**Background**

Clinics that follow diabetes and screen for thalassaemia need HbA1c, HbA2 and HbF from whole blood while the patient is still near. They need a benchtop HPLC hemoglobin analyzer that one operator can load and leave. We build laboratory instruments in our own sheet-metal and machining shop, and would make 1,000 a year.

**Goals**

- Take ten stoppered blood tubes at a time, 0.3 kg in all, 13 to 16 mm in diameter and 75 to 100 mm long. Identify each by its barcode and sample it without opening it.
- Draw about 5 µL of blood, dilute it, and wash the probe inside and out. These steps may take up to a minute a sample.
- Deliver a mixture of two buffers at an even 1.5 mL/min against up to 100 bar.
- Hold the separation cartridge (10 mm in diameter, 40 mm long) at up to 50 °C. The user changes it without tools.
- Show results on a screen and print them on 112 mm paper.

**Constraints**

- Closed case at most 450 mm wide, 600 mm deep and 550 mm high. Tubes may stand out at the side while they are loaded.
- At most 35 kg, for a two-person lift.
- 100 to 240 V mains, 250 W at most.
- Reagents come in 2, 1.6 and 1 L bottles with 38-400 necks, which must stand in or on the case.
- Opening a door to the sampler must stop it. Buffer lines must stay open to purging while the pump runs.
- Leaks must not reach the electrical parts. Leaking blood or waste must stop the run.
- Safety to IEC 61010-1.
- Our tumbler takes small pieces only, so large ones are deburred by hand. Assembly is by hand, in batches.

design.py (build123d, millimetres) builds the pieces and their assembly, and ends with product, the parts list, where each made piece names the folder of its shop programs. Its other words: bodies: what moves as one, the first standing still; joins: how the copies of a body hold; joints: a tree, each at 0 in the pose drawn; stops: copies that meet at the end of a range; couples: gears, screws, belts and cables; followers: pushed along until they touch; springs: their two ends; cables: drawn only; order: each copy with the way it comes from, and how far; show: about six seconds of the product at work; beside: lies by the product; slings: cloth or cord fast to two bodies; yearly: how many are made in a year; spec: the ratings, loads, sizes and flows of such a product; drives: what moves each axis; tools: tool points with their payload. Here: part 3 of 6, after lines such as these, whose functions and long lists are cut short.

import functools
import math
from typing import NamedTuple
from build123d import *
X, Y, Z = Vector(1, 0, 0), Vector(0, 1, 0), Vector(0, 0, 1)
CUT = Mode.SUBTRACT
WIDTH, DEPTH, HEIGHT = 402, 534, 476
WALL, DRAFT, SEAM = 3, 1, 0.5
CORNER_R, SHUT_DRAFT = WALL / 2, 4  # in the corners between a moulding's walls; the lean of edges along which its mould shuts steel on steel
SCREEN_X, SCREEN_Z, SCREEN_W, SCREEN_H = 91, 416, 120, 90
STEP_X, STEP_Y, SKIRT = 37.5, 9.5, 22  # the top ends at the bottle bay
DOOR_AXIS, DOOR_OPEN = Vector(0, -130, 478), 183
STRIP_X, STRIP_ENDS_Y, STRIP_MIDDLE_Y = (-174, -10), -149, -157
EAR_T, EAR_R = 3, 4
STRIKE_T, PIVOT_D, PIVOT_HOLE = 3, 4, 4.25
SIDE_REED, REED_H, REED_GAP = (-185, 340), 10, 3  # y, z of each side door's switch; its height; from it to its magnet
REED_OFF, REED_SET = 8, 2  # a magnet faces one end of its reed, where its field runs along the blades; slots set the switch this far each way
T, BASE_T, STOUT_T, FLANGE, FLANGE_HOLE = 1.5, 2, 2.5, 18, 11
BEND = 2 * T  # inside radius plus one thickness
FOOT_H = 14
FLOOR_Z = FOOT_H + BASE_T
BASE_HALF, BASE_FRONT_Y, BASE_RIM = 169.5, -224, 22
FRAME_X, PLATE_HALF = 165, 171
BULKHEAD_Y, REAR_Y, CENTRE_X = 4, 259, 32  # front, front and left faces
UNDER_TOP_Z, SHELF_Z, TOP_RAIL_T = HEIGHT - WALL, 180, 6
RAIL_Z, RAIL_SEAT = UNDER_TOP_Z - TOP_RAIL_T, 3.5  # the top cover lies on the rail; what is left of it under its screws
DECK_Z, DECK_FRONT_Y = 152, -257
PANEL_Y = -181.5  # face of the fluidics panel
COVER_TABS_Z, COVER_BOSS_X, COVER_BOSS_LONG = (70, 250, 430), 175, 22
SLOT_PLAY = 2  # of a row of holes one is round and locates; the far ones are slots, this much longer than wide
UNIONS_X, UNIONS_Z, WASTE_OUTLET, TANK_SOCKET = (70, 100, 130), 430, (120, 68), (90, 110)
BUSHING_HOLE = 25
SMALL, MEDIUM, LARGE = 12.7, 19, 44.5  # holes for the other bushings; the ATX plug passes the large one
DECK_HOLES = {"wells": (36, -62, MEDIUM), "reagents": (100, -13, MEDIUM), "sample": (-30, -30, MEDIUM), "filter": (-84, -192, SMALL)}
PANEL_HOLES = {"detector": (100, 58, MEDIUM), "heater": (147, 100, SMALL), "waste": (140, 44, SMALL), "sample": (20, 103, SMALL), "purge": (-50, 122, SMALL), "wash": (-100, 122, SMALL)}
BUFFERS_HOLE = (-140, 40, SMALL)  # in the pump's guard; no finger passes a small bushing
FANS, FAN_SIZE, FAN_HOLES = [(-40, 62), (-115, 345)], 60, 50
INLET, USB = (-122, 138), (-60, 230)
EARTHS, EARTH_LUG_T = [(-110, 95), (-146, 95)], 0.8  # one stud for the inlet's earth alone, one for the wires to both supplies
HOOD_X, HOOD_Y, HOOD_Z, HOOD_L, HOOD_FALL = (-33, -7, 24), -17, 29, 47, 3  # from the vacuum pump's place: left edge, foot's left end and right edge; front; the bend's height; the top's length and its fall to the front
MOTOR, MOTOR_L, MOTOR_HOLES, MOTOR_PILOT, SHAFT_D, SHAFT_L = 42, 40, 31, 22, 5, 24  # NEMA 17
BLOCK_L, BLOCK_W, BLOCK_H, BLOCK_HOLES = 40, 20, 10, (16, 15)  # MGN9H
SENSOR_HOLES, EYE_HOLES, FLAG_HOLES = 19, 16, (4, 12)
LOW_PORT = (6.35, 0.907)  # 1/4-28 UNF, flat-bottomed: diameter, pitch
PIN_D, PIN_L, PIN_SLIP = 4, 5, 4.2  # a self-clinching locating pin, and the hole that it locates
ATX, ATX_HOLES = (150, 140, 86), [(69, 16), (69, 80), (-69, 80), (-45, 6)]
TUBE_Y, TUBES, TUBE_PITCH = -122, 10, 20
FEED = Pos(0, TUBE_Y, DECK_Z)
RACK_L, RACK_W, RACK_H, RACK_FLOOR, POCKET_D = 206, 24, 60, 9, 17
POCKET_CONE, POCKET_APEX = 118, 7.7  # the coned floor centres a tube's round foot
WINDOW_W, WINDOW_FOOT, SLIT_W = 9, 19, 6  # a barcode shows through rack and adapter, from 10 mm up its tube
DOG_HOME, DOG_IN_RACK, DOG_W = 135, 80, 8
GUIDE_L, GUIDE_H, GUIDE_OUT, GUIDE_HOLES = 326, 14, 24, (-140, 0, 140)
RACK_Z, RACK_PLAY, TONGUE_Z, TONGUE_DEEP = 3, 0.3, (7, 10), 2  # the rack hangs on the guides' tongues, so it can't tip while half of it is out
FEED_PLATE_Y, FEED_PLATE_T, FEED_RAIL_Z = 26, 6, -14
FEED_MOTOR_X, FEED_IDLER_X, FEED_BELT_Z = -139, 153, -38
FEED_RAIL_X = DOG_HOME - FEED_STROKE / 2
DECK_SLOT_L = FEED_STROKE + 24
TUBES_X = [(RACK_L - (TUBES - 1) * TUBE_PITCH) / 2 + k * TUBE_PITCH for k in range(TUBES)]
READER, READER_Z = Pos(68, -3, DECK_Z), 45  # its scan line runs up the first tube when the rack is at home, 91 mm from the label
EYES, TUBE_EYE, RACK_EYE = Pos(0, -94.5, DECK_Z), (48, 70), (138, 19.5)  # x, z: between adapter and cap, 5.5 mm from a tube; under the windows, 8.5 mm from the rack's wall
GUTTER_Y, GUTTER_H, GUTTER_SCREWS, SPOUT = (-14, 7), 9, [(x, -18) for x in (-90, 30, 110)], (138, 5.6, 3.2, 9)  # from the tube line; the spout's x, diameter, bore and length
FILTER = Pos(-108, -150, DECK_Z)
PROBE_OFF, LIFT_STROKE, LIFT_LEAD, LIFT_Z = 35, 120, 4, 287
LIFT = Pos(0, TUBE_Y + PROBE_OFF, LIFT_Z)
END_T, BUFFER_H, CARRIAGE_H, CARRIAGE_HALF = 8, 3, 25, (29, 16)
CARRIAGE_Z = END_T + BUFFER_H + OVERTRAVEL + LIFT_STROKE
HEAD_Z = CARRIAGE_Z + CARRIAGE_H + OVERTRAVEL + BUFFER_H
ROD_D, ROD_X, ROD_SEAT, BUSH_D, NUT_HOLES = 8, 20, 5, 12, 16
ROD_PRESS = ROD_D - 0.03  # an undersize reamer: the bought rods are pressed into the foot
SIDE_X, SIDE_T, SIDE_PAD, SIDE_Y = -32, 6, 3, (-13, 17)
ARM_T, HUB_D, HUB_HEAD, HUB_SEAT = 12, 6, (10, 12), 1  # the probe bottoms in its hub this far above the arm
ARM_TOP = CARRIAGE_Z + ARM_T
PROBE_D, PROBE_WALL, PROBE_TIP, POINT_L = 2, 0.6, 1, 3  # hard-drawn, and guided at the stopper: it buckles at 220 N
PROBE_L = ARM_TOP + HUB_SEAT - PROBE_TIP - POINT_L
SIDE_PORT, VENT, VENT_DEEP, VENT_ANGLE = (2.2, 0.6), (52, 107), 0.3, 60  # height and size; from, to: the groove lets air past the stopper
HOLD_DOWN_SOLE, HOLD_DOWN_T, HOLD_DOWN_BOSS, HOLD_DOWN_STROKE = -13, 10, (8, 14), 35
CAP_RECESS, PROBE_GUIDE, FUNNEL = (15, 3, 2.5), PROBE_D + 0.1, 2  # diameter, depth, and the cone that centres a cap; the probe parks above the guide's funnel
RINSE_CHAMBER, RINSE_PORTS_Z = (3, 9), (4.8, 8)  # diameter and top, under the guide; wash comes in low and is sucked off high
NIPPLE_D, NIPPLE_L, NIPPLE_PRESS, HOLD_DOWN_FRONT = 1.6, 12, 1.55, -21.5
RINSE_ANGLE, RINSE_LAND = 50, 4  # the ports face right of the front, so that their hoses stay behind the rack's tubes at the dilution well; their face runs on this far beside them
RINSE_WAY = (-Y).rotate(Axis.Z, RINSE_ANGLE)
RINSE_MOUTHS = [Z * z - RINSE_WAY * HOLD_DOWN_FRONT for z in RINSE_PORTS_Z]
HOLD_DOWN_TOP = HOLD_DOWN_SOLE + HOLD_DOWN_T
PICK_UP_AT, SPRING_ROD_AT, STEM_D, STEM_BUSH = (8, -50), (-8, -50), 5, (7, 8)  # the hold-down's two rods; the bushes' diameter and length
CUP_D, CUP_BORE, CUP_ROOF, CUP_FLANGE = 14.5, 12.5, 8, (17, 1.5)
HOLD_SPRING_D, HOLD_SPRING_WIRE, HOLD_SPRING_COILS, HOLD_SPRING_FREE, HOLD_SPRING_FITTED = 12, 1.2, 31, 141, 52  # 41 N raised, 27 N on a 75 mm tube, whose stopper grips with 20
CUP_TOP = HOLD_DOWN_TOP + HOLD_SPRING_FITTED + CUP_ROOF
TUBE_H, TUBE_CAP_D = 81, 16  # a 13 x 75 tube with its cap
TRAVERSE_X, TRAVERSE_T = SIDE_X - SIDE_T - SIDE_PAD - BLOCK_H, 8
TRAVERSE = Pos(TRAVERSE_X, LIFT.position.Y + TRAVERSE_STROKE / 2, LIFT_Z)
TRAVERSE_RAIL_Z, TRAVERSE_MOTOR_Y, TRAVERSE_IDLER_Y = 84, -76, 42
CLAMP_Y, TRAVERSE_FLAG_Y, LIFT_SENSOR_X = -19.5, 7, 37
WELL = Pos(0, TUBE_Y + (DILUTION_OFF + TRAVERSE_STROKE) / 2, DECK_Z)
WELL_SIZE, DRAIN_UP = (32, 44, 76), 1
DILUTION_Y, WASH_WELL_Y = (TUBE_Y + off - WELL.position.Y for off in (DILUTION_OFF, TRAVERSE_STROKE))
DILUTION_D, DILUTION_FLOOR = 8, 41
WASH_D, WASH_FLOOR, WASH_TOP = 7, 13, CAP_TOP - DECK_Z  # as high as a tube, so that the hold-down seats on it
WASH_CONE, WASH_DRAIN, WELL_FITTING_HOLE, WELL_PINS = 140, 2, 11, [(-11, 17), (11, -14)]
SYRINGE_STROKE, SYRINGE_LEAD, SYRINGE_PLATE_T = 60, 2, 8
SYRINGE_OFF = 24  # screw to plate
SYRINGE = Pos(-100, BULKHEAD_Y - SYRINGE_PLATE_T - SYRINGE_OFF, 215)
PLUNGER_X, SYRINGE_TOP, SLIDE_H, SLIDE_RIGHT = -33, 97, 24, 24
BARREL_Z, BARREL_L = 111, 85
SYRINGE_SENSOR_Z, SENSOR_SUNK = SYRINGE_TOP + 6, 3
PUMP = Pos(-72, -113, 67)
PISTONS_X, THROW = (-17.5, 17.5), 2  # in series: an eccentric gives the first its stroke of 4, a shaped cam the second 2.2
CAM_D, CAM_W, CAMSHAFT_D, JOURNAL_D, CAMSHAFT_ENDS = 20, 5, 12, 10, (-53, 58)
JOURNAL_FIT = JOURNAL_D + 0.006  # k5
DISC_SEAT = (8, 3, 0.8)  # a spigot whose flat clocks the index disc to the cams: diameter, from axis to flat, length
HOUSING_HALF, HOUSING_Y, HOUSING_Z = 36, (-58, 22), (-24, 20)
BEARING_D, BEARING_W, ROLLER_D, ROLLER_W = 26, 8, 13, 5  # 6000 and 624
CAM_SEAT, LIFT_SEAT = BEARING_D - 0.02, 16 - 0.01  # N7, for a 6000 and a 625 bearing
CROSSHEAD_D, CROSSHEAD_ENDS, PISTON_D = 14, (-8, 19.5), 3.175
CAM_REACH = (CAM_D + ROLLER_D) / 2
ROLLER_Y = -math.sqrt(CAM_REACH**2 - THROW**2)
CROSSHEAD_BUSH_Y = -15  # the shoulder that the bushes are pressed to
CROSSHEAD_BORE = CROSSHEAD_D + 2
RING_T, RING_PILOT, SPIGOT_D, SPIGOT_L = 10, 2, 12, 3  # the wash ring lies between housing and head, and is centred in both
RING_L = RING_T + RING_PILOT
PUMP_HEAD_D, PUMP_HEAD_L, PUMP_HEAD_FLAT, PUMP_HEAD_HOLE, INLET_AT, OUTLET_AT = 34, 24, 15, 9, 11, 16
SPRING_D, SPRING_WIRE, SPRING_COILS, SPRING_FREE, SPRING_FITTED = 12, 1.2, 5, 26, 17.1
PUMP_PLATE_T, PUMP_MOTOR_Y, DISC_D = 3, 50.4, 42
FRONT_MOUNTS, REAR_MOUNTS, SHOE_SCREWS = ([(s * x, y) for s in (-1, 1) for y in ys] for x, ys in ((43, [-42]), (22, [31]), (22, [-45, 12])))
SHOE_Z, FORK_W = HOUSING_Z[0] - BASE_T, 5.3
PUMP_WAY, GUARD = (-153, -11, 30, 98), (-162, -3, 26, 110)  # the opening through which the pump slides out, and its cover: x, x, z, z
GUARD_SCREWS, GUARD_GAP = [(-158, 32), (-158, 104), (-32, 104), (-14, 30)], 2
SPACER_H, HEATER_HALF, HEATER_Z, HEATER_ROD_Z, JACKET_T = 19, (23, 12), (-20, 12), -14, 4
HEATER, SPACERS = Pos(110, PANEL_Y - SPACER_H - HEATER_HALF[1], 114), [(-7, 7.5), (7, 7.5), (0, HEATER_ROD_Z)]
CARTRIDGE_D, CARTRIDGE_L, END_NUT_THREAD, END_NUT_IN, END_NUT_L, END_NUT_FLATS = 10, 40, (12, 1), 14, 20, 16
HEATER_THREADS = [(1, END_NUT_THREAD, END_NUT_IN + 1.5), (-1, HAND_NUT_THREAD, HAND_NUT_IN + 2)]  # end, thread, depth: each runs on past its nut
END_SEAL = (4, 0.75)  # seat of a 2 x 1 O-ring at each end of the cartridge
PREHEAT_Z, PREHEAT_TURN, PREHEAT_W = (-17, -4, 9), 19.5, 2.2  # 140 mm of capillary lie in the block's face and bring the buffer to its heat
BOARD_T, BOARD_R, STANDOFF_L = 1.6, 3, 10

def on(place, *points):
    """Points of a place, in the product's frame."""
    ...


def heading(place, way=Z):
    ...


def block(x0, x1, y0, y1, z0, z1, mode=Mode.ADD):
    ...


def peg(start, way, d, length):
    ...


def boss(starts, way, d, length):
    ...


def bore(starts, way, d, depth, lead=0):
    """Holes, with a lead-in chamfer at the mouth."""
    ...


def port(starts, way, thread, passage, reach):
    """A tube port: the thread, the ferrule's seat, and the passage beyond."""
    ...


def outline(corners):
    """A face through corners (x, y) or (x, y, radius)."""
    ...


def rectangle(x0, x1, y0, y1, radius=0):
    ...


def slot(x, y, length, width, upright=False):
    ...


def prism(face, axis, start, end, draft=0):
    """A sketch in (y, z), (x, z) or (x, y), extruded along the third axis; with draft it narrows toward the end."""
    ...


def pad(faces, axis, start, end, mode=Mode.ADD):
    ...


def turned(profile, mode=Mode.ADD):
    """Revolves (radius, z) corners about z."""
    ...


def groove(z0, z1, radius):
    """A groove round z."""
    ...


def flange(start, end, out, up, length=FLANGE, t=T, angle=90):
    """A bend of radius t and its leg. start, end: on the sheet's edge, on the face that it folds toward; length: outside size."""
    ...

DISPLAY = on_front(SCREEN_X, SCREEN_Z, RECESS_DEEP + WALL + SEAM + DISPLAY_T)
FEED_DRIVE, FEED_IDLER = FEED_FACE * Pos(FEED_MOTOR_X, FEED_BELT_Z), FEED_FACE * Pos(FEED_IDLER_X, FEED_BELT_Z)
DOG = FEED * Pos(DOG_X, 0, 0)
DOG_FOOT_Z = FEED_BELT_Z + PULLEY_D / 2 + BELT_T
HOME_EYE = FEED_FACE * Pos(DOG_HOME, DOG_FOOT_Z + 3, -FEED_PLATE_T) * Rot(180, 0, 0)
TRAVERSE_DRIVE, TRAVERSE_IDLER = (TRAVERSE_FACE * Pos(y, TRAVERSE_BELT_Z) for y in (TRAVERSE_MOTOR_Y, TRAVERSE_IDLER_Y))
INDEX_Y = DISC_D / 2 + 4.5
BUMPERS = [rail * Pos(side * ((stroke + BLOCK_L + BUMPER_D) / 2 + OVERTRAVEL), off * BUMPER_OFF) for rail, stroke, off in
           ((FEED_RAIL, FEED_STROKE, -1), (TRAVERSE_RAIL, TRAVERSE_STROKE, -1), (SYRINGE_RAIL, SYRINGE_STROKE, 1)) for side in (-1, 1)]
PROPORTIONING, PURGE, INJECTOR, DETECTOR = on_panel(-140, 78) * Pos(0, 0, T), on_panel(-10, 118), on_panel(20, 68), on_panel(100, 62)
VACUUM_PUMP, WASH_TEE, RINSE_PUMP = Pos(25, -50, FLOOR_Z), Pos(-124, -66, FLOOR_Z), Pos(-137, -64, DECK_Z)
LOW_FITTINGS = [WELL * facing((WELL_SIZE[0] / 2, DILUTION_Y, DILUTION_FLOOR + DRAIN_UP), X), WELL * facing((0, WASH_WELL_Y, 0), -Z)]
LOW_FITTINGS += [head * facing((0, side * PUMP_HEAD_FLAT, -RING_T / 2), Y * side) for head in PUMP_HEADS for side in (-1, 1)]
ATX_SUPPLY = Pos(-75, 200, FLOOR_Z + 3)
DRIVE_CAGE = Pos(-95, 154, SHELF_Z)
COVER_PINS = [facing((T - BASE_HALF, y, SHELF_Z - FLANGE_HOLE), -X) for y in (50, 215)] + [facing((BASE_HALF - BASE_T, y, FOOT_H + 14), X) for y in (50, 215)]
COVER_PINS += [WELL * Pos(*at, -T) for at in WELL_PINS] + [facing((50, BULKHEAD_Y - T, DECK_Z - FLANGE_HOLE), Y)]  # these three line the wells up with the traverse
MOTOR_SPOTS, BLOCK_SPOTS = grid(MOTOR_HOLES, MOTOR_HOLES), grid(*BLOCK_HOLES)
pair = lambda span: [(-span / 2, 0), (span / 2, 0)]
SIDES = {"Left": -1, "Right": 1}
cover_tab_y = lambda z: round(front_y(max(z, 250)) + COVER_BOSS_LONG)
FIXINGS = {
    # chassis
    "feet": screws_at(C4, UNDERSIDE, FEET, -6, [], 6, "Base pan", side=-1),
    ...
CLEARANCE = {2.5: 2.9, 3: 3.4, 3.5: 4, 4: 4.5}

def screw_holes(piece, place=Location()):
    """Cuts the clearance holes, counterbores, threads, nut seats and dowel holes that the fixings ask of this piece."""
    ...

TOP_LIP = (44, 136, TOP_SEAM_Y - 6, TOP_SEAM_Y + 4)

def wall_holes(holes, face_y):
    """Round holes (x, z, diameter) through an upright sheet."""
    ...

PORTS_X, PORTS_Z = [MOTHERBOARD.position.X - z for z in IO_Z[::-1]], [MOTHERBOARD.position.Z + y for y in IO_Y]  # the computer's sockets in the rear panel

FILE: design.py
def make_rear_panel():
    foot, skirt, top, inner = FLOOR_Z + BEND, HEIGHT - SKIRT - 2, UNDER_TOP_Z - CORNER_R, PLATE_HALF - 3
    corners = [(-PLATE_HALF, foot), (PLATE_HALF, foot), (PLATE_HALF, SHELF_Z, 3), (CENTRE_X + T, SHELF_Z), (CENTRE_X + T, skirt), (CENTRE_X - 1, skirt), (CENTRE_X - 1, top),
               (2 - inner, top), (2 - inner, skirt), (-PLATE_HALF, skirt)]
    grille = [slot(x, z + 7 * k, 2 * math.sqrt(27**2 - (7 * k) ** 2) - 2, 4) for x, z in FANS for k in range(-3, 4)]
    vents = [slot(x, 420, 40, 4, True) for x in range(-140, -20, 10)]
    sockets = [rectangle(*PORTS_X, *PORTS_Z, 1), rectangle(INLET[0] - 24, INLET[0] + 24, INLET[1] - 14, INLET[1] + 14, 2), rectangle(USB[0] - 8, USB[0] + 8, USB[1] - 4.5, USB[1] + 4.5, 1)]
    with BuildPart() as panel:
        pad(outline(corners), "y", REAR_Y, REAR_Y + T)
        flange((-145, REAR_Y, foot), (145, REAR_Y, foot), -Z, -Y)
        pad(grille + vents + sockets, "y", REAR_Y, REAR_Y + T, CUT)
        wall_holes([(*at, 8.4) for at in (WASTE_OUTLET, TANK_SOCKET)] + [(*at, 4) for at in EARTHS], REAR_Y)
        screw_holes("Rear panel")
    return panel.part


SHELF_LEADS = {"signals": (-8, 34, BUSHING_HOLE), "supplies": (-9, 80, LARGE)}  # bushings between the supplies' room and the computer's: x, y, hole


def shelf(name, side):
    """A shelf between bulkhead and rear panel, with its outer edge folded down."""
    front, rear, under = BULKHEAD_Y + T + BEND, REAR_Y - BEND, SHELF_Z - T
    inner, outer = CENTRE_X + T / 2 + side * 1.25, side * (BASE_HALF - BEND)
    with BuildPart() as plate:
        block(inner, outer, front, rear, under, SHELF_Z)
        for y, out in ((front, -Y), (rear, Y)):
            flange((outer - side * 18, y, under), (inner + side * 19, y, under), out, -Z)
        flange((outer, front + 2, under), (outer, rear - 2, under), X * side, -Z)
        if side < 0:
            add([peg((x, y, under), Z, d, T) for x, y, d in SHELF_LEADS.values()], mode=CUT)
            bore([pin.position for pin in COVER_PINS[:2]], -X, PIN_D, T)
        screw_holes(name)
    return plate.part


def make_electronics_frame():
    return shelf("Electronics frame", -1)


def make_tray_shelf():
    return shelf("Tray shelf", 1)


def side_cover(name, side, pins, vents):
    with BuildPart() as cover:
        pad(rectangle(BULKHEAD_Y + 3, REAR_Y - 1, FOOT_H + 5, SHELF_Z - 2, 3), "x", side * BASE_HALF, side * PLATE_HALF)
        pad([slot(y, 100, 70, 4, True) for y in vents], "x", side * BASE_HALF, side * PLATE_HALF, CUT)
        bore([pin.position for pin in pins], X * side, 4.4, 5)
        screw_holes(name)
    return cover.part


def make_supply_cover():
    return side_cover("Supply cover", -1, COVER_PINS[:2], range(70, 200, 12))


def make_tray_side_cover():
    return side_cover("Tray side cover", 1, COVER_PINS[2:4], range(100, 170, 12))


def side_frame(name, side):
    foot, rear, top, inner = FLOOR_Z + BEND, BULKHEAD_Y - BEND, RAIL_Z - BEND, side * (FRAME_X - T)
    low, high = (cover_tab_y(z) + BEND for z in COVER_TABS_Z[1:])
    tab = 9  # half the height of a tab for the front cover
    corners = [(BASE_FRONT_Y + 2, foot), (rear, foot), (rear, top), (-140, top), (high, COVER_TABS_Z[2] + tab), (high, COVER_TABS_Z[2] - tab), (high + 2, COVER_TABS_Z[2] - tab - 1),
               (high + 2, COVER_TABS_Z[2] - tab - 6), (low, COVER_TABS_Z[1] + tab + 30), (low, COVER_TABS_Z[0] - tab - 10)]
    with BuildPart() as frame:
        pad(outline(corners), "x", inner, side * FRAME_X)
        pad([rectangle(-165, -26, DECK_Z - 4, 410, 10), rectangle(-205, -26, 50, 124, 10)], "x", inner, side * FRAME_X, CUT)
        flange((inner, -160, foot), (inner, rear - 4, foot), -Z, X * -side)
        flange((inner, rear, foot + 4), (inner, rear, top - 4), Y, X * -side)
        flange((inner, -134, top), (inner, rear - 4, top), Z, X * -side)
        for z in COVER_TABS_Z:
            flange((side * FRAME_X, cover_tab_y(z) + BEND, z - tab), (side * FRAME_X, cover_tab_y(z) + BEND, z + tab), -Y, X * side, 16.5)
        pad([slot(SIDE_REED[0], SIDE_REED[1] + z, CLEARANCE[3] + 2 * REED_SET, CLEARANCE[3], True) for z, _ in pair(20)], "x", inner, side * FRAME_X, CUT)
        screw_holes(name)
        for z in COVER_TABS_Z[::2]:  # the moulded cover shrinks toward its middle screw
            pad(slot(side * COVER_BOSS_X, z, CLEARANCE[4] + SLOT_PLAY, CLEARANCE[4], True), "y", cover_tab_y(z), cover_tab_y(z) + T, CUT)
    return frame.part


def make_left_frame():
    return side_frame("Left frame", -1)


def make_right_frame():
    return side_frame("Right frame", 1)


EARS_X = [(x + s * SEAM, x + s * (SEAM + EAR_T)) for x, s in zip(STRIP_X, SIDES.values())]


def make_top_rail():
    """Ties the side frames, carries the door on two ears, and backs the top cover where the open door's strip lies on it."""
    left, front, rear, notch = EARS_X[0][1], DOOR_AXIS.Y - EAR_R, -74, TOP_LIP[3] + 11
    corners = [(left, front), (TOP_LIP[0] - 6, front, 2), (TOP_LIP[0] - 6, notch, 5), (TOP_LIP[1] + 6, notch, 5), (TOP_LIP[1] + 6, front, 2), (FRAME_X, front, 2), (FRAME_X, rear, 3),
               (-FRAME_X - 2, rear, 3), (-FRAME_X - 2, DOOR_AXIS.Y + 6, 4.2), (left, DOOR_AXIS.Y + 6, 1)]
    with BuildPart() as rail:
        pad(outline(corners), "z", RAIL_Z, UNDER_TOP_Z)
        for inside, outside in EARS_X:
            block(inside, outside, front, DOOR_AXIS.Y + EAR_R, UNDER_TOP_Z, DOOR_AXIS.Z)
            boss([DOOR_AXIS + X * inside], X * (outside - inside), 2 * EAR_R, EAR_T)
            bore([DOOR_AXIS + X * inside], X * (outside - inside), PIVOT_HOLE, EAR_T)
        screw_holes("Top rail")
    return rail.part


def make_deck():
    half, front, rear, under = FRAME_X - T - SEAM, DECK_FRONT_Y + BEND, BULKHEAD_Y - BEND, DECK_Z - T
    with BuildPart() as deck:
        block(-half, half, front, rear, under, DECK_Z)
        flange((-144, rear, under), (144, rear, under), Y, -Z)
        flange((-100, front, under), (half, front, under), -Y, -Z, 10)
        pad(slot(FEED_RAIL_X, TUBE_Y, DECK_SLOT_L, 8), "z", under, DECK_Z, CUT)
        add([peg((x, y, under), Z, d, T) for x, y, d in DECK_HOLES.values()], mode=CUT)
        bore([LOW_FITTINGS[1].position], -Z, WELL_FITTING_HOLE, T)
        add([peg(pin.position, heading(pin), PIN_D, T) for pin in COVER_PINS[4:]], mode=CUT)
        screw_holes("Deck")
    return deck.part


def make_fluidics_panel():
    half, foot, top, back = FRAME_X - T - SEAM, FLOOR_Z + BEND, DECK_Z - T - BEND, PANEL_Y + T
    x0, x1, z0, z1 = PUMP_WAY
    with BuildPart() as panel:
        block(-half, half, PANEL_Y, back, foot, top)
        flange((-half, back, foot), (half, back, foot), -Z, Y)
        flange((-half, back, top), (half, back, top), Z, Y)
        pad(outline([(x0, z0, 3), (x1 - 11, z0, 2), (x1 - 11, z0 + 7, 2), (x1, z0 + 7, 2), (x1, z1, 3), (x0, z1, 3)]), "y", PANEL_Y, back, CUT)
        wall_holes([*PANEL_HOLES.values(), (INJECTOR.position.X, INJECTOR.position.Z, 35)], PANEL_Y)
        screw_holes("Fluidics panel")
    return panel.part


def make_pump_guard():
    """Closes the pump's way out, and shuts belt, pulley and rack feed off from the fingers; only the heads stand through it."""
    (x0, x1, z0, z1), pump = GUARD, PUMP.position
    w, h = PISTONS_X[1] + PUMP_HEAD_D / 2 + GUARD_GAP, PUMP_HEAD_FLAT + GUARD_GAP
    with BuildPart() as guard:
        pad(outline([(x0, z0, 2), (x1, z0, 2), (x1, z1 - 6, 2), (x1 - 17, z1 - 6, 2), (x1 - 23, z1, 2), (x0, z1, 2)]), "y", PANEL_Y - T, PANEL_Y)
        pad(rectangle(pump.X - w, pump.X + w, pump.Z - h, pump.Z + h, 12), "y", PANEL_Y - T, PANEL_Y, CUT)
        wall_holes([BUFFERS_HOLE], PANEL_Y - T)
        screw_holes("Pump guard")
    return guard.part


def make_display_bracket():
    up, out = heading(DISPLAY, Y), heading(DISPLAY)
    angle = math.degrees(math.atan2(up.Z, up.Y))
    rise = (RAIL_Z - DISPLAY.position.Z) / up.Z
    bend_y = (DISPLAY.position + up * rise).Y + BEND * math.tan(math.radians(angle / 2))
    x0, x1 = SCREEN_X - 54, SCREEN_X + 54
    with BuildPart() as bracket:
        block(x0, x1, bend_y, -104, RAIL_Z - T, RAIL_Z)
        flange((x0, bend_y, RAIL_Z - T), (x1, bend_y, RAIL_Z - T), -Y, -Z, rise + 50, T, angle)
        add(prism(rectangle(-30, 30, 5, 32, 4), "z", -T - 1, 1).moved(DISPLAY), mode=CUT)
        screw_holes("Display bracket")
    return bracket.part


def make_reader_bracket():
    half, feet = 18, on(READER.inverse(), *map(tuple, FIXINGS["reader bracket"].spots))
    with BuildPart() as bracket:
        pad(outline([(-half, BEND), (half, BEND), (half, READER_Z + 22, 4), (-half, READER_Z + 22, 4)]), "y", 0, T)
        flange((-half, 0, BEND), (half, 0, BEND), -Z, -Y, 38)
        pad([slot(at.X, at.Y, 10, CLEARANCE[4]) for at in feet], "z", 0, T, CUT)  # slotted, to aim the reader
        screw_holes("Reader bracket", READER)
    return bracket.part


def make_eye_bracket():
    """Holds both eyes close to the rack; the barcode reader looks between them."""
    (tube_x, tube_z), (rack_x, rack_z), half, low = TUBE_EYE, RACK_EYE, 13, 16
    x0, x1 = tube_x - half, rack_x + half
    corners = [(x0, BEND), (x1, BEND), (x1, rack_z + 7, 3), (rack_x - half, rack_z + 7, 3), (rack_x - half, low, 3), (tube_x + half, low, 3), (tube_x + half, tube_z + 6, 3), (x0, tube_z + 6, 3)]
    with BuildPart() as bracket:
        pad(outline(corners), "y", 0, T)
        flange((x0, T, BEND), (x1, T, BEND), -Z, Y)
        screw_holes("Eye bracket", EYES)
    return bracket.part

def make_filter_bracket():
    with BuildPart() as bracket:
        pad(outline([(-22, 2 * STOUT_T), (22, 2 * STOUT_T), (22, 118, 4), (-22, 118, 4)]), "y", 0, STOUT_T)
        flange((-22, 0, 2 * STOUT_T), (22, 0, 2 * STOUT_T), -Z, -Y, 30, STOUT_T)
        screw_holes("Filter bracket", FILTER)
    return bracket.part


def make_drip_hood():
    """Covers the vacuum pump under the wash well's lower fitting, and sheds a drip forwards to the pan."""
    left, foot, right = HOOD_X
    with BuildPart() as hood:
        pad(rectangle(left, right, BEND, HOOD_Z), "y", HOOD_Y, HOOD_Y + T)
        flange((foot, HOOD_Y, BEND), (right, HOOD_Y, BEND), -Z, -Y)
        flange((left, HOOD_Y + T, HOOD_Z), (right, HOOD_Y + T, HOOD_Z), Z, Y, HOOD_L, T, 90 - HOOD_FALL)
        screw_holes("Drip hood", VACUUM_PUMP)
    return hood.part


def make_supply_bracket():
    half, foot = ATX[0] / 2 + 1, FLOOR_Z - ATX_SUPPLY.position.Z + BEND
    with BuildPart() as bracket:
        pad(outline([(-half, foot), (half, foot), (half, ATX[2] + 1, 3), (-half, ATX[2] + 1, 3)]), "y", 0, T)
        flange((-half, T, foot), (half, T, foot), -Z, Y)
        pad(rectangle(-62, 62, 11, ATX[2] - 7, 4), "y", 0, T, CUT)
        screw_holes("Supply bracket", ATX_SUPPLY)
    return bracket.part


def make_drive_cage():
    half = 64 + T - BEND
    with BuildPart() as cage:
        block(-60, 60, -half, half, 0, T)
        for s in SIDES.values():
            flange((-60, s * half, T), (60, s * half, T), Y * s, Z, 38)
        screw_holes("Drive cage", DRIVE_CAGE)
    return cage.part


def make_home_flag():
    with BuildPart() as flag:
        pad(rectangle(0, 30, -4, 4, 1), "z", 0, 1)
        bore([(x, 0, 0) for x in FLAG_HOLES], Z, CLEARANCE[3], 1)
    return flag.part


def make_strike():
    with BuildPart() as strike:
        pad(rectangle(-12.5, 12.5, -5, 5, 1), "z", -STRIKE_T, 0)
        bore([(*at, 0) for at in pair(14)], -Z, 2.5, STRIKE_T)
    return strike.part


# ================================================================ rack feed
def drive_holes(motor, idler, thickness, place):
    """The motor's pilot bore, and the slot in which the idler tightens the belt."""
    motor, idler = (place.inverse() * at for at in (motor, idler))
    bore([motor.position - heading(motor) * thickness], heading(motor), MOTOR_PILOT + 0.1, thickness, 0.5)
    add(prism(slot(0, 0, 9, 4.4), "z", -thickness, 0).moved(idler), mode=CUT)


def bumper_holes(bumpers, place):
    for at in (place.inverse() * bumper for bumper in bumpers):
        bore([at.position], -heading(at), 3, 8)


def make_feed_plate():
    half, low, deep = 163, FEED_BELT_Z - 10, FEED_BELT_Z - MOTOR / 2
    corners = [(-half, -T), (-half, deep, 4), (FEED_MOTOR_X + 22, deep, 4), (FEED_MOTOR_X + 34, low, 10), (half, low, 4), (half, -T)]
    with BuildPart() as plate:
        pad(outline(corners), "y", FEED_PLATE_Y, FEED_PLATE_Y + FEED_PLATE_T)
        drive_holes(FEED_DRIVE, FEED_IDLER, FEED_PLATE_T, FEED)
        bumper_holes(BUMPERS[:2], FEED)
        bore([(FEED.inverse() * HOME_EYE).position], -Y, 4.5, FEED_PLATE_T)
        screw_holes("Feed plate", FEED)
    return plate.part


def make_rack_guide():
    half, wall = GUIDE_L / 2, RACK_W / 2 + RACK_PLAY
    with BuildPart() as guide:
        for inside, heights in ((wall, (0, GUIDE_H)), (wall - TONGUE_DEEP, TONGUE_Z)):
            pad(outline([(-half, inside + 3), (12 - half, inside), (half - 12, inside), (half, inside + 3), (half, GUIDE_OUT, 1), (-half, GUIDE_OUT, 1)]), "z", *heights)
        bore([(x, 18, GUIDE_H) for x in GUIDE_HOLES], -Z, 6, GUIDE_H - 8.5)
        bore([(x, 18, GUIDE_H) for x in GUIDE_HOLES], -Z, CLEARANCE[3], GUIDE_H)
    return guide.part


def make_dog():
    """Rides on the rail block, holds the belt, reaches over the gutter, and stands up into the rack."""
    face, top, toe, tip = FEED_PLATE_Y - BLOCK_H, FEED_RAIL_Z + BLOCK_W / 2 + 0.5, DOG_FOOT_Z + 3.5, RACK_Z + 5.5
    neck, over, under = GUTTER_Y[1] + 1.5, 1 - STANDOFF_L, -STANDOFF_L - GUTTER_H - 1
    side = [(4, DOG_FOOT_Z), (FEED_PLATE_Y - 1, DOG_FOOT_Z), (FEED_PLATE_Y - 1, toe), (face, toe, 2.2), (face, top), (2.5, top, 2.2), (2.5, tip), (-2.5, tip),
            (-2.5, over), (neck, over, 2.2), (neck, under, 2.2), (4, under)]
    with BuildPart() as dog:
        pad(outline(side), "x", -DOG_W / 2, DOG_W / 2)
        block(-12.5, 12.5, face - 3.5, face, top - BLOCK_W - 2, top)
        screw_holes("Dog", DOG)
    return dog.part


RACK_WINDOWS = [rectangle(x - WINDOW_W / 2, x + WINDOW_W / 2, WINDOW_FOOT, RACK_H + 5, 3.2) for x in TUBES_X]  # for the barcodes
POCKET_POINT = POCKET_D / 2 / math.tan(math.radians(POCKET_CONE / 2))
RACK_WINDOW_Y, DOG_WAY, DOG_WAY_DEEP = 6, slot(DOG_IN_RACK / 2, 0, DOG_IN_RACK + 26, 6.4), 6  # the dog's way ends at the magnet
GROOVE_Z = (TONGUE_Z[0] - RACK_Z - 0.4, TONGUE_Z[1] - RACK_Z)
RACK_GROOVE = outline([(-3, GROOVE_Z[0] - 3.4), (30, GROOVE_Z[0]), (RACK_L + 3, GROOVE_Z[0]), (RACK_L + 3, GROOVE_Z[1]), (30, GROOVE_Z[1]), (-3, GROOVE_Z[1] + 5.5)])  # its flare picks up a nose that comes in 3 low or 2 high


def make_rack():
    with BuildPart() as rack:
        pad(outline([(0, -8), (5, -RACK_W / 2), (RACK_L, -RACK_W / 2, 3), (RACK_L, RACK_W / 2, 3), (5, RACK_W / 2), (0, 8)]), "z", 0, RACK_H)
        bore([(x, 0, RACK_H) for x in TUBES_X], -Z, POCKET_D, RACK_H - POCKET_APEX - POCKET_POINT)
        add([Solid.make_cone(0, POCKET_D / 2, POCKET_POINT, Plane((x, 0, POCKET_APEX))) for x in TUBES_X], mode=CUT)
        pad(RACK_WINDOWS, "y", RACK_WINDOW_Y, RACK_W / 2, CUT)
        pad(DOG_WAY, "z", 0, DOG_WAY_DEEP, CUT)
        for s in SIDES.values():
            pad(RACK_GROOVE, "y", s * (RACK_W / 2 - TONGUE_DEEP), s * RACK_W / 2, CUT)
    return rack.part


ADAPTER = [(6.7, -6), (POCKET_D / 2 - 0.25, -6), (POCKET_D / 2 - 0.15, 0), (9.6, 0), (9.6, 2), (7.6, 2), (6.8, 1.2)]  # drafted, with a lead-in for a 13 mm tube
ADAPTER_LUGS = (5.5, 10.5)  # from the tube's axis


def adapter_slit():
    return prism(rectangle(-SLIT_W / 2, SLIT_W / 2, 0, 14), "z", 3, ADAPTER[0][1], DRAFT)


def adapter_reach():
    """The lugs' ends lean, as the mould shuts between them."""
    return prism(rectangle(-SLIT_W, SLIT_W, 0, ADAPTER_LUGS[1]), "z", 0, ADAPTER[0][1], SHUT_DRAFT)


def make_tube_adapter():
    """Slit for the barcode; a lug on each side of the slit keys it in the rack's window."""
    (inside, foot), key = ADAPTER[0], WINDOW_W / 2 - 0.15
    with BuildPart() as adapter:
        turned(ADAPTER)
        add((prism(rectangle(-key, key, *ADAPTER_LUGS), "z", 0, foot, DRAFT) & adapter_reach()) - peg((0, 0, foot), Z, 2 * inside + 1, -foot))
        add(adapter_slit(), mode=CUT)
    return adapter.part


def make_well_block():
    """Both wells drain at their floors. The wash well is filled from the hold-down's rinse port, and emptied after each filling."""
    w, d, h = WELL_SIZE
    point = WASH_D / 2 / math.tan(math.radians(WASH_CONE / 2))
    with BuildPart() as well:
        pad(rectangle(-w / 2, w / 2, -d / 2, d / 2, 3), "z", 0, h)
        bore([(0, DILUTION_Y, h)], -Z, DILUTION_D, h - DILUTION_FLOOR, 0.8)
        port([(w / 2, DILUTION_Y, DILUTION_FLOOR + DRAIN_UP)], -X, LOW_PORT, 1.5, w / 2)
        boss([(0, WASH_WELL_Y, h)], Z, TUBE_CAP_D, WASH_TOP - h)
        bore([(0, WASH_WELL_Y, WASH_TOP)], -Z, WASH_D, WASH_TOP - WASH_FLOOR, 0.8)
        add(Solid.make_cone(0, WASH_D / 2, point, Plane((0, WASH_WELL_Y, WASH_FLOOR - point))), mode=CUT)
        port([(0, WASH_WELL_Y, 0)], Z, LOW_PORT, WASH_DRAIN, WASH_FLOOR)
        bore([(*at, 0) for at in WELL_PINS], Z, PIN_SLIP, PIN_L, 0.4)
        screw_holes("Well block", WELL)
    return well.part


# ================================================================ traverse and lift
def make_traverse_plate():
    front, rear, top = TRAVERSE_MOTOR_Y - MOTOR / 2 - 1, BULKHEAD_Y - TRAVERSE.position.Y, HEAD_Z + 21.5
    corners = [(rear - 16, -5, 8.2), (rear - 16, -20, 4), (rear, -20), (rear, top), (rear - 34, top, 4), (rear - 48, TRAVERSE_RAIL_Z + 14, 16), (-64, TRAVERSE_RAIL_Z + 14, 8), (front, 38, 10), (front, -5, 4)]
    with BuildPart() as plate:
        pad(outline(corners), "x", -TRAVERSE_T, 0)
        drive_holes(TRAVERSE_DRIVE, TRAVERSE_IDLER, TRAVERSE_T, TRAVERSE)
        bumper_holes(BUMPERS[2:4], TRAVERSE)
        screw_holes("Traverse plate", TRAVERSE)
    return plate.part


def make_lift_side():
    outside = SIDE_X - SIDE_T
    with BuildPart() as side:
        pad(rectangle(*SIDE_Y, 0, HEAD_Z + END_T, 1), "x", outside, SIDE_X)
        block(outside - SIDE_PAD, outside, *SIDE_Y, TRAVERSE_RAIL_Z - 12, TRAVERSE_RAIL_Z + 12)
        screw_holes("Lift side", LIFT)
    return side.part


def rod_seats(z, way, d):
    bore([(x, 0, z) for x in (-ROD_X, ROD_X)], way, d, ROD_SEAT, 0.5)


def make_lift_foot():
    """Carries the motor, the rods, the hold-down and the belt's clamp."""
    right, front, tongue, lug = CARRIAGE_HALF[0], CLAMP_Y - 4.5, PICK_UP_AT[1] - 11, TRAVERSE_X + 1
    corners = [(right, MOTOR / 2, 3), (SIDE_X, MOTOR / 2), (SIDE_X, SIDE_Y[0] - 2.2, 2.2), (lug, SIDE_Y[0] - 2.2, 1), (lug, front, 1), (-19, front, 4),
               (-19, tongue, 7), (19, tongue, 7), (19, front, 4), (right, front, 3)]
    with BuildPart() as foot:
        pad(outline(corners), "z", 0, END_T)
        bore([(0, 0, 0)], Z, MOTOR_PILOT + 0.1, END_T, 0.5)
        rod_seats(END_T, -Z, ROD_PRESS)
        bore([(0, -PROBE_OFF, 0)], Z, 13, END_T)
        bore([(*SPRING_ROD_AT, 0)], Z, CUP_FLANGE[0] + 0.5, CUP_FLANGE[1])
        bore([(*SPRING_ROD_AT, CUP_FLANGE[1])], Z, CUP_D, END_T, 0.5)
        bore([(*PICK_UP_AT, END_T)], -Z, STEM_BUSH[0], END_T, 0.4)
        screw_holes("Lift foot", LIFT)
    return foot.part


def make_lift_head():
    corners = [(SIDE_X, SIDE_Y[0]), (22, SIDE_Y[0], 5), (30, -31, 3), (44, -31, 3), (44, 0, 4), (28, SIDE_Y[1], 4), (SIDE_X, SIDE_Y[1])]
    with BuildPart() as head:
        pad(outline(corners), "z", HEAD_Z, HEAD_Z + END_T)
        bore([(0, 0, HEAD_Z)], Z, LIFT_SEAT, 5, 0.5)
        bore([(0, 0, HEAD_Z)], Z, 12, END_T)
        rod_seats(HEAD_Z, Z, ROD_D)
        screw_holes("Lift head", LIFT)
    return head.part


ARM_SLOT = slot(-6, -PROBE_OFF, 12, 3.2)  # with its hub lifted out, the probe leaves the arm sideways


def make_probe_carriage(slotted=True):
    """Its arm carries the probe, and ends in an ear that picks the hold-down up."""
    (w, d), top, tip, (x, y), ear = CARRIAGE_HALF, CARRIAGE_Z + CARRIAGE_H, -PROBE_OFF - 6, PICK_UP_AT, 5.5
    arm = [(-12, 0), (-12, -d), (-7, -d, 4.2), (-7, tip, 5), (x - ear, tip, 4.2), (x - ear, y - ear, 5.4), (x + ear, y - ear, 5.4), (x + ear, tip, 5), (7, -29, 5), (7, -d, 4.2), (12, -d), (12, 0)]
    with BuildPart() as carriage:
        pad(rectangle(-w, w, -d, d, 2), "z", CARRIAGE_Z, top)
        pad(outline(arm), "z", CARRIAGE_Z, ARM_TOP)
        bore([(x, 0, top) for x in (-ROD_X, ROD_X)], -Z, BUSH_D, CARRIAGE_H, 0.5)
        bore([(0, 0, CARRIAGE_Z)], Z, 10.2, 16, 0.5)
        bore([(0, 0, CARRIAGE_Z)], Z, 8.5, CARRIAGE_H)
        bore([(0, -PROBE_OFF, ARM_TOP)], -Z, HUB_D + 0.1, ARM_T, 0.4)
        bore([(*PICK_UP_AT, ARM_TOP)], -Z, STEM_BUSH[0], ARM_T, 0.4)
        if slotted:
            pad(ARM_SLOT, "z", CARRIAGE_Z, ARM_TOP, CUT)
        screw_holes("Probe carriage", LIFT)
    return carriage.part


def make_hold_down():
    """Rides down with the probe, lands on the cap and centres it, and keeps the tube seated while the probe comes out.
    On its way up the probe is washed in the rinse chamber before it reaches the guide, which the air that is sucked in keeps dry."""
    nose, wide = 11.5, 14.5  # the nose passes between taller tubes
    half = [(nose, nose, 11), (nose, -5, 8), (wide, -10, 4), (wide, HOLD_DOWN_FRONT, 6)]
    land = Vector(RINSE_LAND, HOLD_DOWN_FRONT).rotate(Axis.Z, RINSE_ANGLE)
    ports_face = [(land.X, land.Y, 2), (-HOLD_DOWN_FRONT * math.tan(math.radians(RINSE_ANGLE / 2)), HOLD_DOWN_FRONT, 6)]
    with BuildPart() as foot:
        pad(outline(half[:2] + ports_face + [(-x, *rest) for x, *rest in half[::-1]]), "z", 0, HOLD_DOWN_T)
        boss([(0, 0, 0)], Z, *HOLD_DOWN_BOSS)
        bore([(0, 0, 0)], Z, *CAP_RECESS)
        bore([(0, 0, 0)], Z, *RINSE_CHAMBER)
        bore([(0, 0, HOLD_DOWN_BOSS[1])], -Z, PROBE_GUIDE, HOLD_DOWN_BOSS[1], FUNNEL)
        bore(RINSE_MOUTHS, -RINSE_WAY, NIPPLE_PRESS, -HOLD_DOWN_FRONT)
        bore([(x, y + PROBE_OFF, 0) for x, y in (PICK_UP_AT, SPRING_ROD_AT)], Z, STEM_THREAD[0], HOLD_DOWN_T)
    return foot.part


STEM_THREAD, STEM_IN, STEM_RELIEF, CLIP_GROOVE, STEM_OVER = (4, 0.7), 8, (-1.6, 0, 1.5), (0.75, 2), 3  # the groove takes a DIN 6799 E-clip: width, radius
STEM_CLIPS = {"Pick-up rod": ARM_TOP - HOLD_DOWN_TOP, "Spring rod": CUP_TOP + HOLD_DOWN_STROKE - HOLD_DOWN_TOP}  # the second stops the hold-down where it meets no tube


def stem_profile(clip):
    thread, top = STEM_THREAD[0] / 2, clip + STEM_OVER
    return [(thread - 0.5, -STEM_IN), (thread, 0.5 - STEM_IN), (thread, 0), (STEM_D / 2, 0), (STEM_D / 2, top - 0.5), (STEM_D / 2 - 0.5, top)]


def stem(name):
    """A rod of the hold-down, whose shoulder lies at z = 0."""
    clip = STEM_CLIPS[name]
    with BuildPart() as rod:
        turned([(0, -STEM_IN), *stem_profile(clip), (0, clip + STEM_OVER)])
        groove(*STEM_RELIEF)
        groove(clip, clip + CLIP_GROOVE[0], CLIP_GROOVE[1])
    return rod.part


def make_pick_up_rod():
    return stem("Pick-up rod")


def make_spring_rod():
    return stem("Spring rod")


CUP = [(CUP_FLANGE[0] / 2, 0), (CUP_FLANGE[0] / 2, CUP_FLANGE[1]), (CUP_D / 2 + 0.02, CUP_FLANGE[1]), (CUP_D / 2 + 0.02, END_T - 1), (CUP_D / 2 - 0.2, END_T), (CUP_D / 2 - 0.2, CUP_TOP - 0.5), (CUP_D / 2 - 0.7, CUP_TOP)]


def make_spring_cup():
    """Pressed up into the lift's foot; the hold-down's spring pushes on its roof."""
    with BuildPart() as cup:
        turned([(0, CUP[0][1]), *CUP, (0, CUP_TOP)])
        bore([(0, 0, CUP[0][1])], Z, CUP_BORE, CUP_TOP - CUP_ROOF - CUP[0][1], 0.5)
        bore([(0, 0, CUP_TOP)], -Z, STEM_D + 0.1, CUP_ROOF)
    return cup.part


def coil_spring(outside, wire, length):
    with BuildPart() as spring:
        boss([(0, 0, 0)], Z, outside, length)
        bore([(0, 0, 0)], Z, outside - 2 * wire, length)
    return spring.part


def make_hold_down_spring():
    return coil_spring(HOLD_SPRING_D, HOLD_SPRING_WIRE, HOLD_SPRING_FITTED)


HUB = [(HUB_D / 2 - 0.7, -ARM_T - 5.2), (HUB_D / 2, -ARM_T - 4.5), (HUB_D / 2, 0), (HUB_HEAD[0] / 2, 0), (HUB_HEAD[0] / 2, HUB_HEAD[1])]
HUB_BORE, PASSAGE = PROBE_D + 0.05, 1


def make_probe_hub():
    """Drops into the arm from above. Its knurled head is the sample line's 1/4-28 port; the probe pushes on the floor of its bore."""
    foot = HUB[0][1]
    with BuildPart() as hub:
        turned([(0, foot), *HUB, (0, HUB_HEAD[1])])
        bore([(0, 0, foot)], Z, HUB_BORE, HUB_SEAT - foot, 0.4)
        port([(0, 0, HUB_HEAD[1])], -Z, LOW_PORT, PASSAGE, HUB_HEAD[1])
    return hub.part


def make_probe():
    """A drawn tube that draws through a port in its side, so that it cuts no core; a fine groove vents the blood tube."""
    r, (start, stop) = PROBE_D / 2, VENT
    half = 2 * VENT_DEEP * math.tan(math.radians(VENT_ANGLE / 2))
    with BuildPart() as probe:
        boss([(0, 0, 0)], Z, PROBE_D, PROBE_L)
        bore([(0, 0, 0)], Z, PROBE_D - 2 * PROBE_WALL, PROBE_L)
        bore([(r, 0, SIDE_PORT[0])], -X, SIDE_PORT[1], r)
        pad(outline([(r - VENT_DEEP, 0), (r + VENT_DEEP, -half), (r + VENT_DEEP, half)]), "z", start, stop, CUT)
    return probe.part


POINT = [(0.1, -POINT_L), (PROBE_D / 2, -0.3), (PROBE_D / 2, 0), (PROBE_D / 2 - PROBE_WALL - 0.01, 0), (PROBE_D / 2 - PROBE_WALL - 0.01, 1.2)]


def make_probe_point():
    """A pencil point, which closes the tube and pushes it to no side."""
    with BuildPart() as point:
        turned([(0, -POINT_L), *POINT, (0, POINT[-1][1])])
    return point.part


# ================================================================ syringe module
SENSOR_SEAT = slot(SLIDE_RIGHT + 4.5, SYRINGE_SENSOR_Z, 40, 8)


def make_syringe_plate():
    top = BARREL_Z + BARREL_L + 24
    corners = [(-30, 0, 3), (39, 0, 3), (39, 170, 6), (-12, 170, 8), (-20, top, 3), (-46, top, 3), (-46, 176, 6), (-30, 160, 10)]
    with BuildPart() as plate:
        pad(outline(corners), "y", SYRINGE_OFF, SYRINGE_OFF + SYRINGE_PLATE_T)
        pad(SENSOR_SEAT, "y", SYRINGE_OFF, SYRINGE_OFF + SENSOR_SUNK, CUT)
        bumper_holes(BUMPERS[4:], SYRINGE)
        screw_holes("Syringe plate", SYRINGE)
    return plate.part


def make_syringe_foot():
    half = MOTOR / 2
    with BuildPart() as foot:
        pad(outline([(-half, SYRINGE_OFF), (-half, -half, 4), (half, -half, 4), (half, SYRINGE_OFF)]), "z", 0, END_T)
        bore([(0, 0, 0)], Z, MOTOR_PILOT + 0.1, END_T, 0.5)
        screw_holes("Syringe foot", SYRINGE)
    return foot.part


def make_syringe_slide():
    low, back = SYRINGE_TOP - SLIDE_H / 2, SYRINGE_OFF - BLOCK_H
    with BuildPart() as slide:
        block(-13, SLIDE_RIGHT, back - 27.5, back, low, low + SLIDE_H)
        pad(outline([(0, -11), (0, 11), (-13, 11), (-13, 7, 3.2), (PLUNGER_X - 7, 7, 6), (PLUNGER_X - 7, -7, 6), (-13, -7, 3.2), (-13, -11)]), "z", low, low + 10)
        bore([(0, 0, low)], Z, 10.2, SLIDE_H, 0.5)
        screw_holes("Syringe slide", SYRINGE)
    return slide.part


# ================================================================ pump
def make_pump_housing():
    front = [(x, HOUSING_Y[0], 0) for x in PISTONS_X]
    with BuildPart() as housing:
        pad(rectangle(*HOUSING_Y, *HOUSING_Z, 2), "x", -HOUSING_HALF, HOUSING_HALF)
        for s in SIDES.values():
            bore([(s * HOUSING_HALF, 0, 0)], X * -s, CAM_SEAT, 2 * HOUSING_HALF, 0.5)
        bore(front, Y, CROSSHEAD_D + 0.5, -HOUSING_Y[0] - 6)
        bore(front, Y, CROSSHEAD_BORE, CROSSHEAD_BUSH_Y - HOUSING_Y[0], 0.5)
        screw_holes("Pump housing", PUMP)
    return housing.part


def make_pump_shoe():
    """Its forks slide under the heads of the rear mounts' screws, so that two screws in front free the pump."""
    (ear_x, ear_y), (fork_x, fork_y) = FRONT_MOUNTS[1], REAR_MOUNTS[1]
    inner, outer, rear = fork_x - FORK_W / 2, fork_x + FORK_W / 2, fork_y + 8
    half = [(HOUSING_HALF, HOUSING_Y[0], 2), (HOUSING_HALF, ear_y - 7), (ear_x + 6, ear_y - 7, 4), (ear_x + 6, ear_y + 7, 4), (HOUSING_HALF, ear_y + 7, 2), (HOUSING_HALF, rear, 4),
            (outer + 2, rear), (outer, rear - 4), (outer, fork_y - 3, FORK_W / 2), (inner, fork_y - 3, FORK_W / 2), (inner, rear - 4), (inner - 2, rear)]
    with BuildPart() as shoe:
        pad(outline(half + [(-x, *rest) for x, *rest in half[::-1]]), "z", SHOE_Z, HOUSING_Z[0])
        screw_holes("Pump shoe", PUMP)
    return shoe.part


SHOULDER = HOUSING_HALF - BEARING_W - 0.1  # leaves the bearings 0.2 of end play between the plates
CAMSHAFT_FLAT = (0.5, 9)  # deep, long: for the pulley's set screw


def first_lift(angle):
    """How far the first roller stands from the axis when it lies this way from the shaft."""
    a = math.radians(angle)
    return THROW * math.sin(a) + math.sqrt(CAM_REACH**2 - (THROW * math.cos(a)) ** 2)


def second_lift(angle):
    """The second piston takes in what the first gives beyond the mean flow, and gives out the rest, so the flow is even all round."""
    turn = (angle - 270) % 360
    delivered = first_lift(angle) - CAM_REACH + THROW if turn < 180 else 2 * THROW
    return THROW / 2 - ROLLER_Y + 2 * THROW * turn / 360 - delivered


def second_cam():
    """The face that the second roller runs on."""
    centre = lambda angle: X.rotate(Axis.Z, angle) * second_lift(angle)
    points = [centre(a) - (centre(a + 1) - centre(a - 1)).cross(Z).normalized() * ROLLER_D / 2 for a in range(0, 360, 10)]
    return Face(Wire([Edge.make_spline(points, periodic=True)]))


def disc_seat(play=0):
    """Its flat faces the same way as the eccentric and the disc's slot."""
    r, flat = DISC_SEAT[0] / 2 + play, DISC_SEAT[1] + play
    half = math.sqrt(r**2 - flat**2)
    return Face(Wire([Edge.make_three_point_arc((-half, flat), (0, -r), (half, flat)), Edge.make_line((half, flat), (-half, flat))]))


def make_camshaft():
    (left, right), journal = CAMSHAFT_ENDS, JOURNAL_FIT / 2
    with BuildPart() as shaft:
        turned([(0, left), (journal - 0.5, left), (journal, left + 0.5), (journal, -SHOULDER), (CAMSHAFT_D / 2, -SHOULDER), (CAMSHAFT_D / 2, SHOULDER),
                (journal, SHOULDER), (journal, right - 0.5), (journal - 0.5, right), (0, right)])
        boss([(0, THROW, PISTONS_X[0] - CAM_W / 2)], Z, CAM_D, CAM_W)
        pad(second_cam(), "z", PISTONS_X[1] - CAM_W / 2, PISTONS_X[1] + CAM_W / 2)
        block(-journal, journal, JOURNAL_D / 2 - CAMSHAFT_FLAT[0], journal, right - CAMSHAFT_FLAT[1], right, CUT)
        pad(disc_seat(), "z", left - DISC_SEAT[2], left)
        bore([(0, 0, left - DISC_SEAT[2])], Z, 4, 9)
        bore([(0, 0, left - DISC_SEAT[2])], Z, 3.3, 11)
    return shaft.part


CROSSHEAD = [(CROSSHEAD_D / 2 - 0.52, CROSSHEAD_ENDS[0]), (CROSSHEAD_D / 2 - 0.02, CROSSHEAD_ENDS[0] + 0.5), (CROSSHEAD_D / 2 - 0.02, CROSSHEAD_ENDS[1])]
FORK, PISTON_SEAT = slot(0, -4, 27.6, CAM_W + 0.4, True), (8, 3.5, 0.4)


def make_crosshead():
    """The fork holds the roller and straddles the cam, which keeps it from turning."""
    with BuildPart() as crosshead:
        turned([(0, CROSSHEAD_ENDS[0]), *CROSSHEAD, (0, CROSSHEAD_ENDS[1])])
        bore([(0, 0, CROSSHEAD_ENDS[1])], -Z, *PISTON_SEAT)
        pad(FORK, "y", -CROSSHEAD_D, CROSSHEAD_D, CUT)
        bore([(-CROSSHEAD_D, 0, 0)], X, 4, 2 * CROSSHEAD_D)
    return crosshead.part


RING = [(CROSSHEAD_BORE / 2 - 0.43, -RING_L), (CROSSHEAD_BORE / 2 - 0.03, 0.4 - RING_L), (CROSSHEAD_BORE / 2 - 0.03, -RING_T), (PUMP_HEAD_D / 2, -RING_T), (PUMP_HEAD_D / 2, 0),
        (SPIGOT_D / 2 - 0.03, 0), (SPIGOT_D / 2 - 0.03, SPIGOT_L - 0.4), (SPIGOT_D / 2 - 0.43, SPIGOT_L)]
SPIGOT_RING_Z = 1.3  # a 10 x 1 O-ring, squeezed by a fifth
SPIGOT_GROOVE = (SPIGOT_RING_Z - 0.7, SPIGOT_RING_Z + 0.7, SPIGOT_D / 2 - 0.8)  # from, to, radius
WASH_CHAMBER = (5, SPIGOT_L - 1.5)  # diameter, and its end: the land that backs the seal is shorter than either stroke
RING_BORE, SEAL_D, SEAL_L = 3.3, 6.35, 3.2
SEAL_LEAD = (SEAL_D / 2 + 0.33, 0.9)  # radius and length of a 20 degree entry, wider than the seal's lip


def seal_seat(mouth):
    """(radius, z) corners of a seal's seat."""
    return [(SEAL_LEAD[0], mouth), (SEAL_D / 2, mouth + SEAL_LEAD[1]), (SEAL_D / 2, mouth + SEAL_L)]


def head_flats_and_holes(z0, z1):
    for s in SIDES.values():
        block(-PUMP_HEAD_D, PUMP_HEAD_D, s * PUMP_HEAD_FLAT, s * PUMP_HEAD_D, z0, z1, CUT)
    bore([(s * PUMP_HEAD_HOLE, -s * PUMP_HEAD_HOLE, z0) for s in SIDES.values()], Z, CLEARANCE[4], z1 - z0)


def make_wash_ring():
    """All the wash flows through its chamber, round the piston between the two seals. It has its own ports, so no wash touches the housing."""
    with BuildPart() as ring:
        turned([(0, -RING_L), *RING, (0, SPIGOT_L)])
        head_flats_and_holes(-RING_T, 0)
        groove(*SPIGOT_GROOVE)
        turned([(0, -RING_L), *seal_seat(-RING_L), (0, SEAL_L - RING_L)], CUT)
        bore([(0, 0, -RING_L)], Z, WASH_CHAMBER[0], RING_L + WASH_CHAMBER[1])
        bore([(0, 0, -RING_L)], Z, RING_BORE, RING_L + SPIGOT_L)
        for s in SIDES.values():
            port([(0, s * PUMP_HEAD_FLAT, -RING_T / 2)], Y * -s, LOW_PORT, 1.5, PUMP_HEAD_FLAT - 1.5)
    return ring.part


PUMP_HEAD = [(PUMP_HEAD_D / 2, 0), (PUMP_HEAD_D / 2, PUMP_HEAD_L - 0.8), (PUMP_HEAD_D / 2 - 0.8, PUMP_HEAD_L)]
CHAMBER = (3.5, OUTLET_AT + 1.5)


def make_pump_head():
    with BuildPart() as head:
        turned([(0, 0), *PUMP_HEAD, (0, PUMP_HEAD_L)])
        head_flats_and_holes(0, PUMP_HEAD_L)
        bore([(0, 0, 0)], Z, SPIGOT_D, SPIGOT_L, 0.4)
        turned([(0, SPIGOT_L), *seal_seat(SPIGOT_L), (0, SPIGOT_L + SEAL_L)], CUT)
        bore([(0, 0, 0)], Z, *CHAMBER)
        for s, at in ((-1, INLET_AT), (1, OUTLET_AT)):
            port([(0, s * PUMP_HEAD_FLAT, at)], Y * -s, LOW_PORT, 1.5, PUMP_HEAD_FLAT - 0.5)
    return head.part


def make_return_spring():
    return coil_spring(SPRING_D, SPRING_WIRE, SPRING_FITTED)


def make_pump_plate():
    """Keeps the right bearing in, and carries the motor in slots that tighten the belt."""
    x0, x1 = HOUSING_HALF, HOUSING_HALF + PUMP_PLATE_T
    slots = [slot(PUMP_MOTOR_Y + y, z, 6, CLEARANCE[3]) for y, z in MOTOR_SPOTS] + [slot(PUMP_MOTOR_Y, 0, MOTOR_PILOT + 3, MOTOR_PILOT + 0.4)]
    with BuildPart() as plate:
        pad(rectangle(-22, PUMP_MOTOR_Y + 23, HOUSING_Z[0], 22, 3), "x", x0, x1)
        pad(slots, "x", x0, x1, CUT)
        bore([(x0, 0, 0)], X, BEARING_D - 4, PUMP_PLATE_T)
        screw_holes("Pump plate", PUMP)
    return plate.part


def make_index_cap():
    """Keeps the left bearing in, and carries the index sensor."""
    outside, edge = -HOUSING_HALF - T, INDEX_Y - T
    with BuildPart() as cap:
        pad(outline([(-22, HOUSING_Z[0], 3), (edge, HOUSING_Z[0]), (edge, 22), (-22, 22, 3)]), "x", outside, -HOUSING_HALF)
        flange((outside, edge, -8), (outside, edge, 8), Y, -X, 33)
        bore([(outside, 0, 0)], X, BEARING_D - 4, T)
        screw_holes("Index cap", PUMP)
    return cap.part


def make_index_disc():
    with BuildPart() as disc:
        boss([(0, 0, -1)], Z, DISC_D, 1)
        pad(disc_seat(0.08), "z", -1, 0, CUT)  # tightening the screw always turns it against the same corner of the flat
        block(-1, 1, DISC_D / 2 - 6, DISC_D, -1, 0, CUT)
    return disc.part


# ================================================================ cartridge heater and detector
def preheat_groove():
    """An S across the block's front, open at both ends."""
    (low, middle, high), a, h, out = PREHEAT_Z, PREHEAT_TURN, PREHEAT_W / 2, HEATER_HALF[0] + 3
    wide, tight = (middle - low) / 2 + h, (middle - low) / 2 - h
    return outline([(-out, low - h), (a + h, low - h, wide), (a + h, middle + h, wide), (h - a, middle + h, tight), (h - a, high - h, tight), (out, high - h),
                    (out, high + h), (-a - h, high + h, wide), (-a - h, middle - h, wide), (a - h, middle - h, tight), (a - h, low + h, tight), (-out, low + h)])


def make_heater_block(grooved=True):
    w, d = HEATER_HALF
    with BuildPart() as heater:
        pad(rectangle(-d, d, *HEATER_Z, 1), "x", -w, w)
        bore([(-w, 0, 0)], X, CARTRIDGE_D + 0.2, 2 * w)
        for s, (size, pitch), deep in HEATER_THREADS:
            bore([(s * w, 0, 0)], X * -s, size, deep)
            bore([(s * w, 0, 0)], X * -s, size - pitch, deep + 0.5 + 1.5 * pitch)
        bore([(w, 0, HEATER_ROD_Z)], -X, 6.05, 42)
        if grooved:
            pad(preheat_groove(), "y", -d, PREHEAT_W - d, CUT)  # the capillary is set in it with heat-conducting cement
        screw_holes("Heater block", HEATER)
    return heater.part


def make_heater_jacket():
    (w, d), (low, high) = HEATER_HALF, HEATER_Z
    with BuildPart() as jacket:
        block(-w, w, -d - JACKET_T, d + 2, low - JACKET_T, high + JACKET_T)
        block(-w, w, -d, d + 2, low - 0.3, high + 0.3, CUT)
        screw_holes("Heater jacket", HEATER)
    return jacket.part


END_NUT_OUTSIDE = [(5.3, 0), (END_NUT_THREAD[0] / 2, 0.7), (END_NUT_THREAD[0] / 2, END_NUT_IN), (9, END_NUT_IN), (9, END_NUT_L - 0.5), (8.5, END_NUT_L)]
END_NUT_RELIEF = (END_NUT_IN - 2, END_NUT_IN, 5.3)  # from, to, radius

def make_cartridge_nut():
    """Stays in the block with its steel capillary: the cartridge's inlet seat, and a flat-bottomed port."""
    with BuildPart() as nut:
        turned([(0, 0), *END_NUT_OUTSIDE, (0, END_NUT_L)])
        groove(*END_NUT_RELIEF)
        for s in SIDES.values():
            block(-9, 9, s * END_NUT_FLATS / 2, s * 10, END_NUT_IN, END_NUT_L, CUT)
        port([(0, 0, END_NUT_L)], -Z, LOW_PORT, PASSAGE, END_NUT_L)
        bore([(0, 0, 0)], Z, *END_SEAL)
    return nut.part
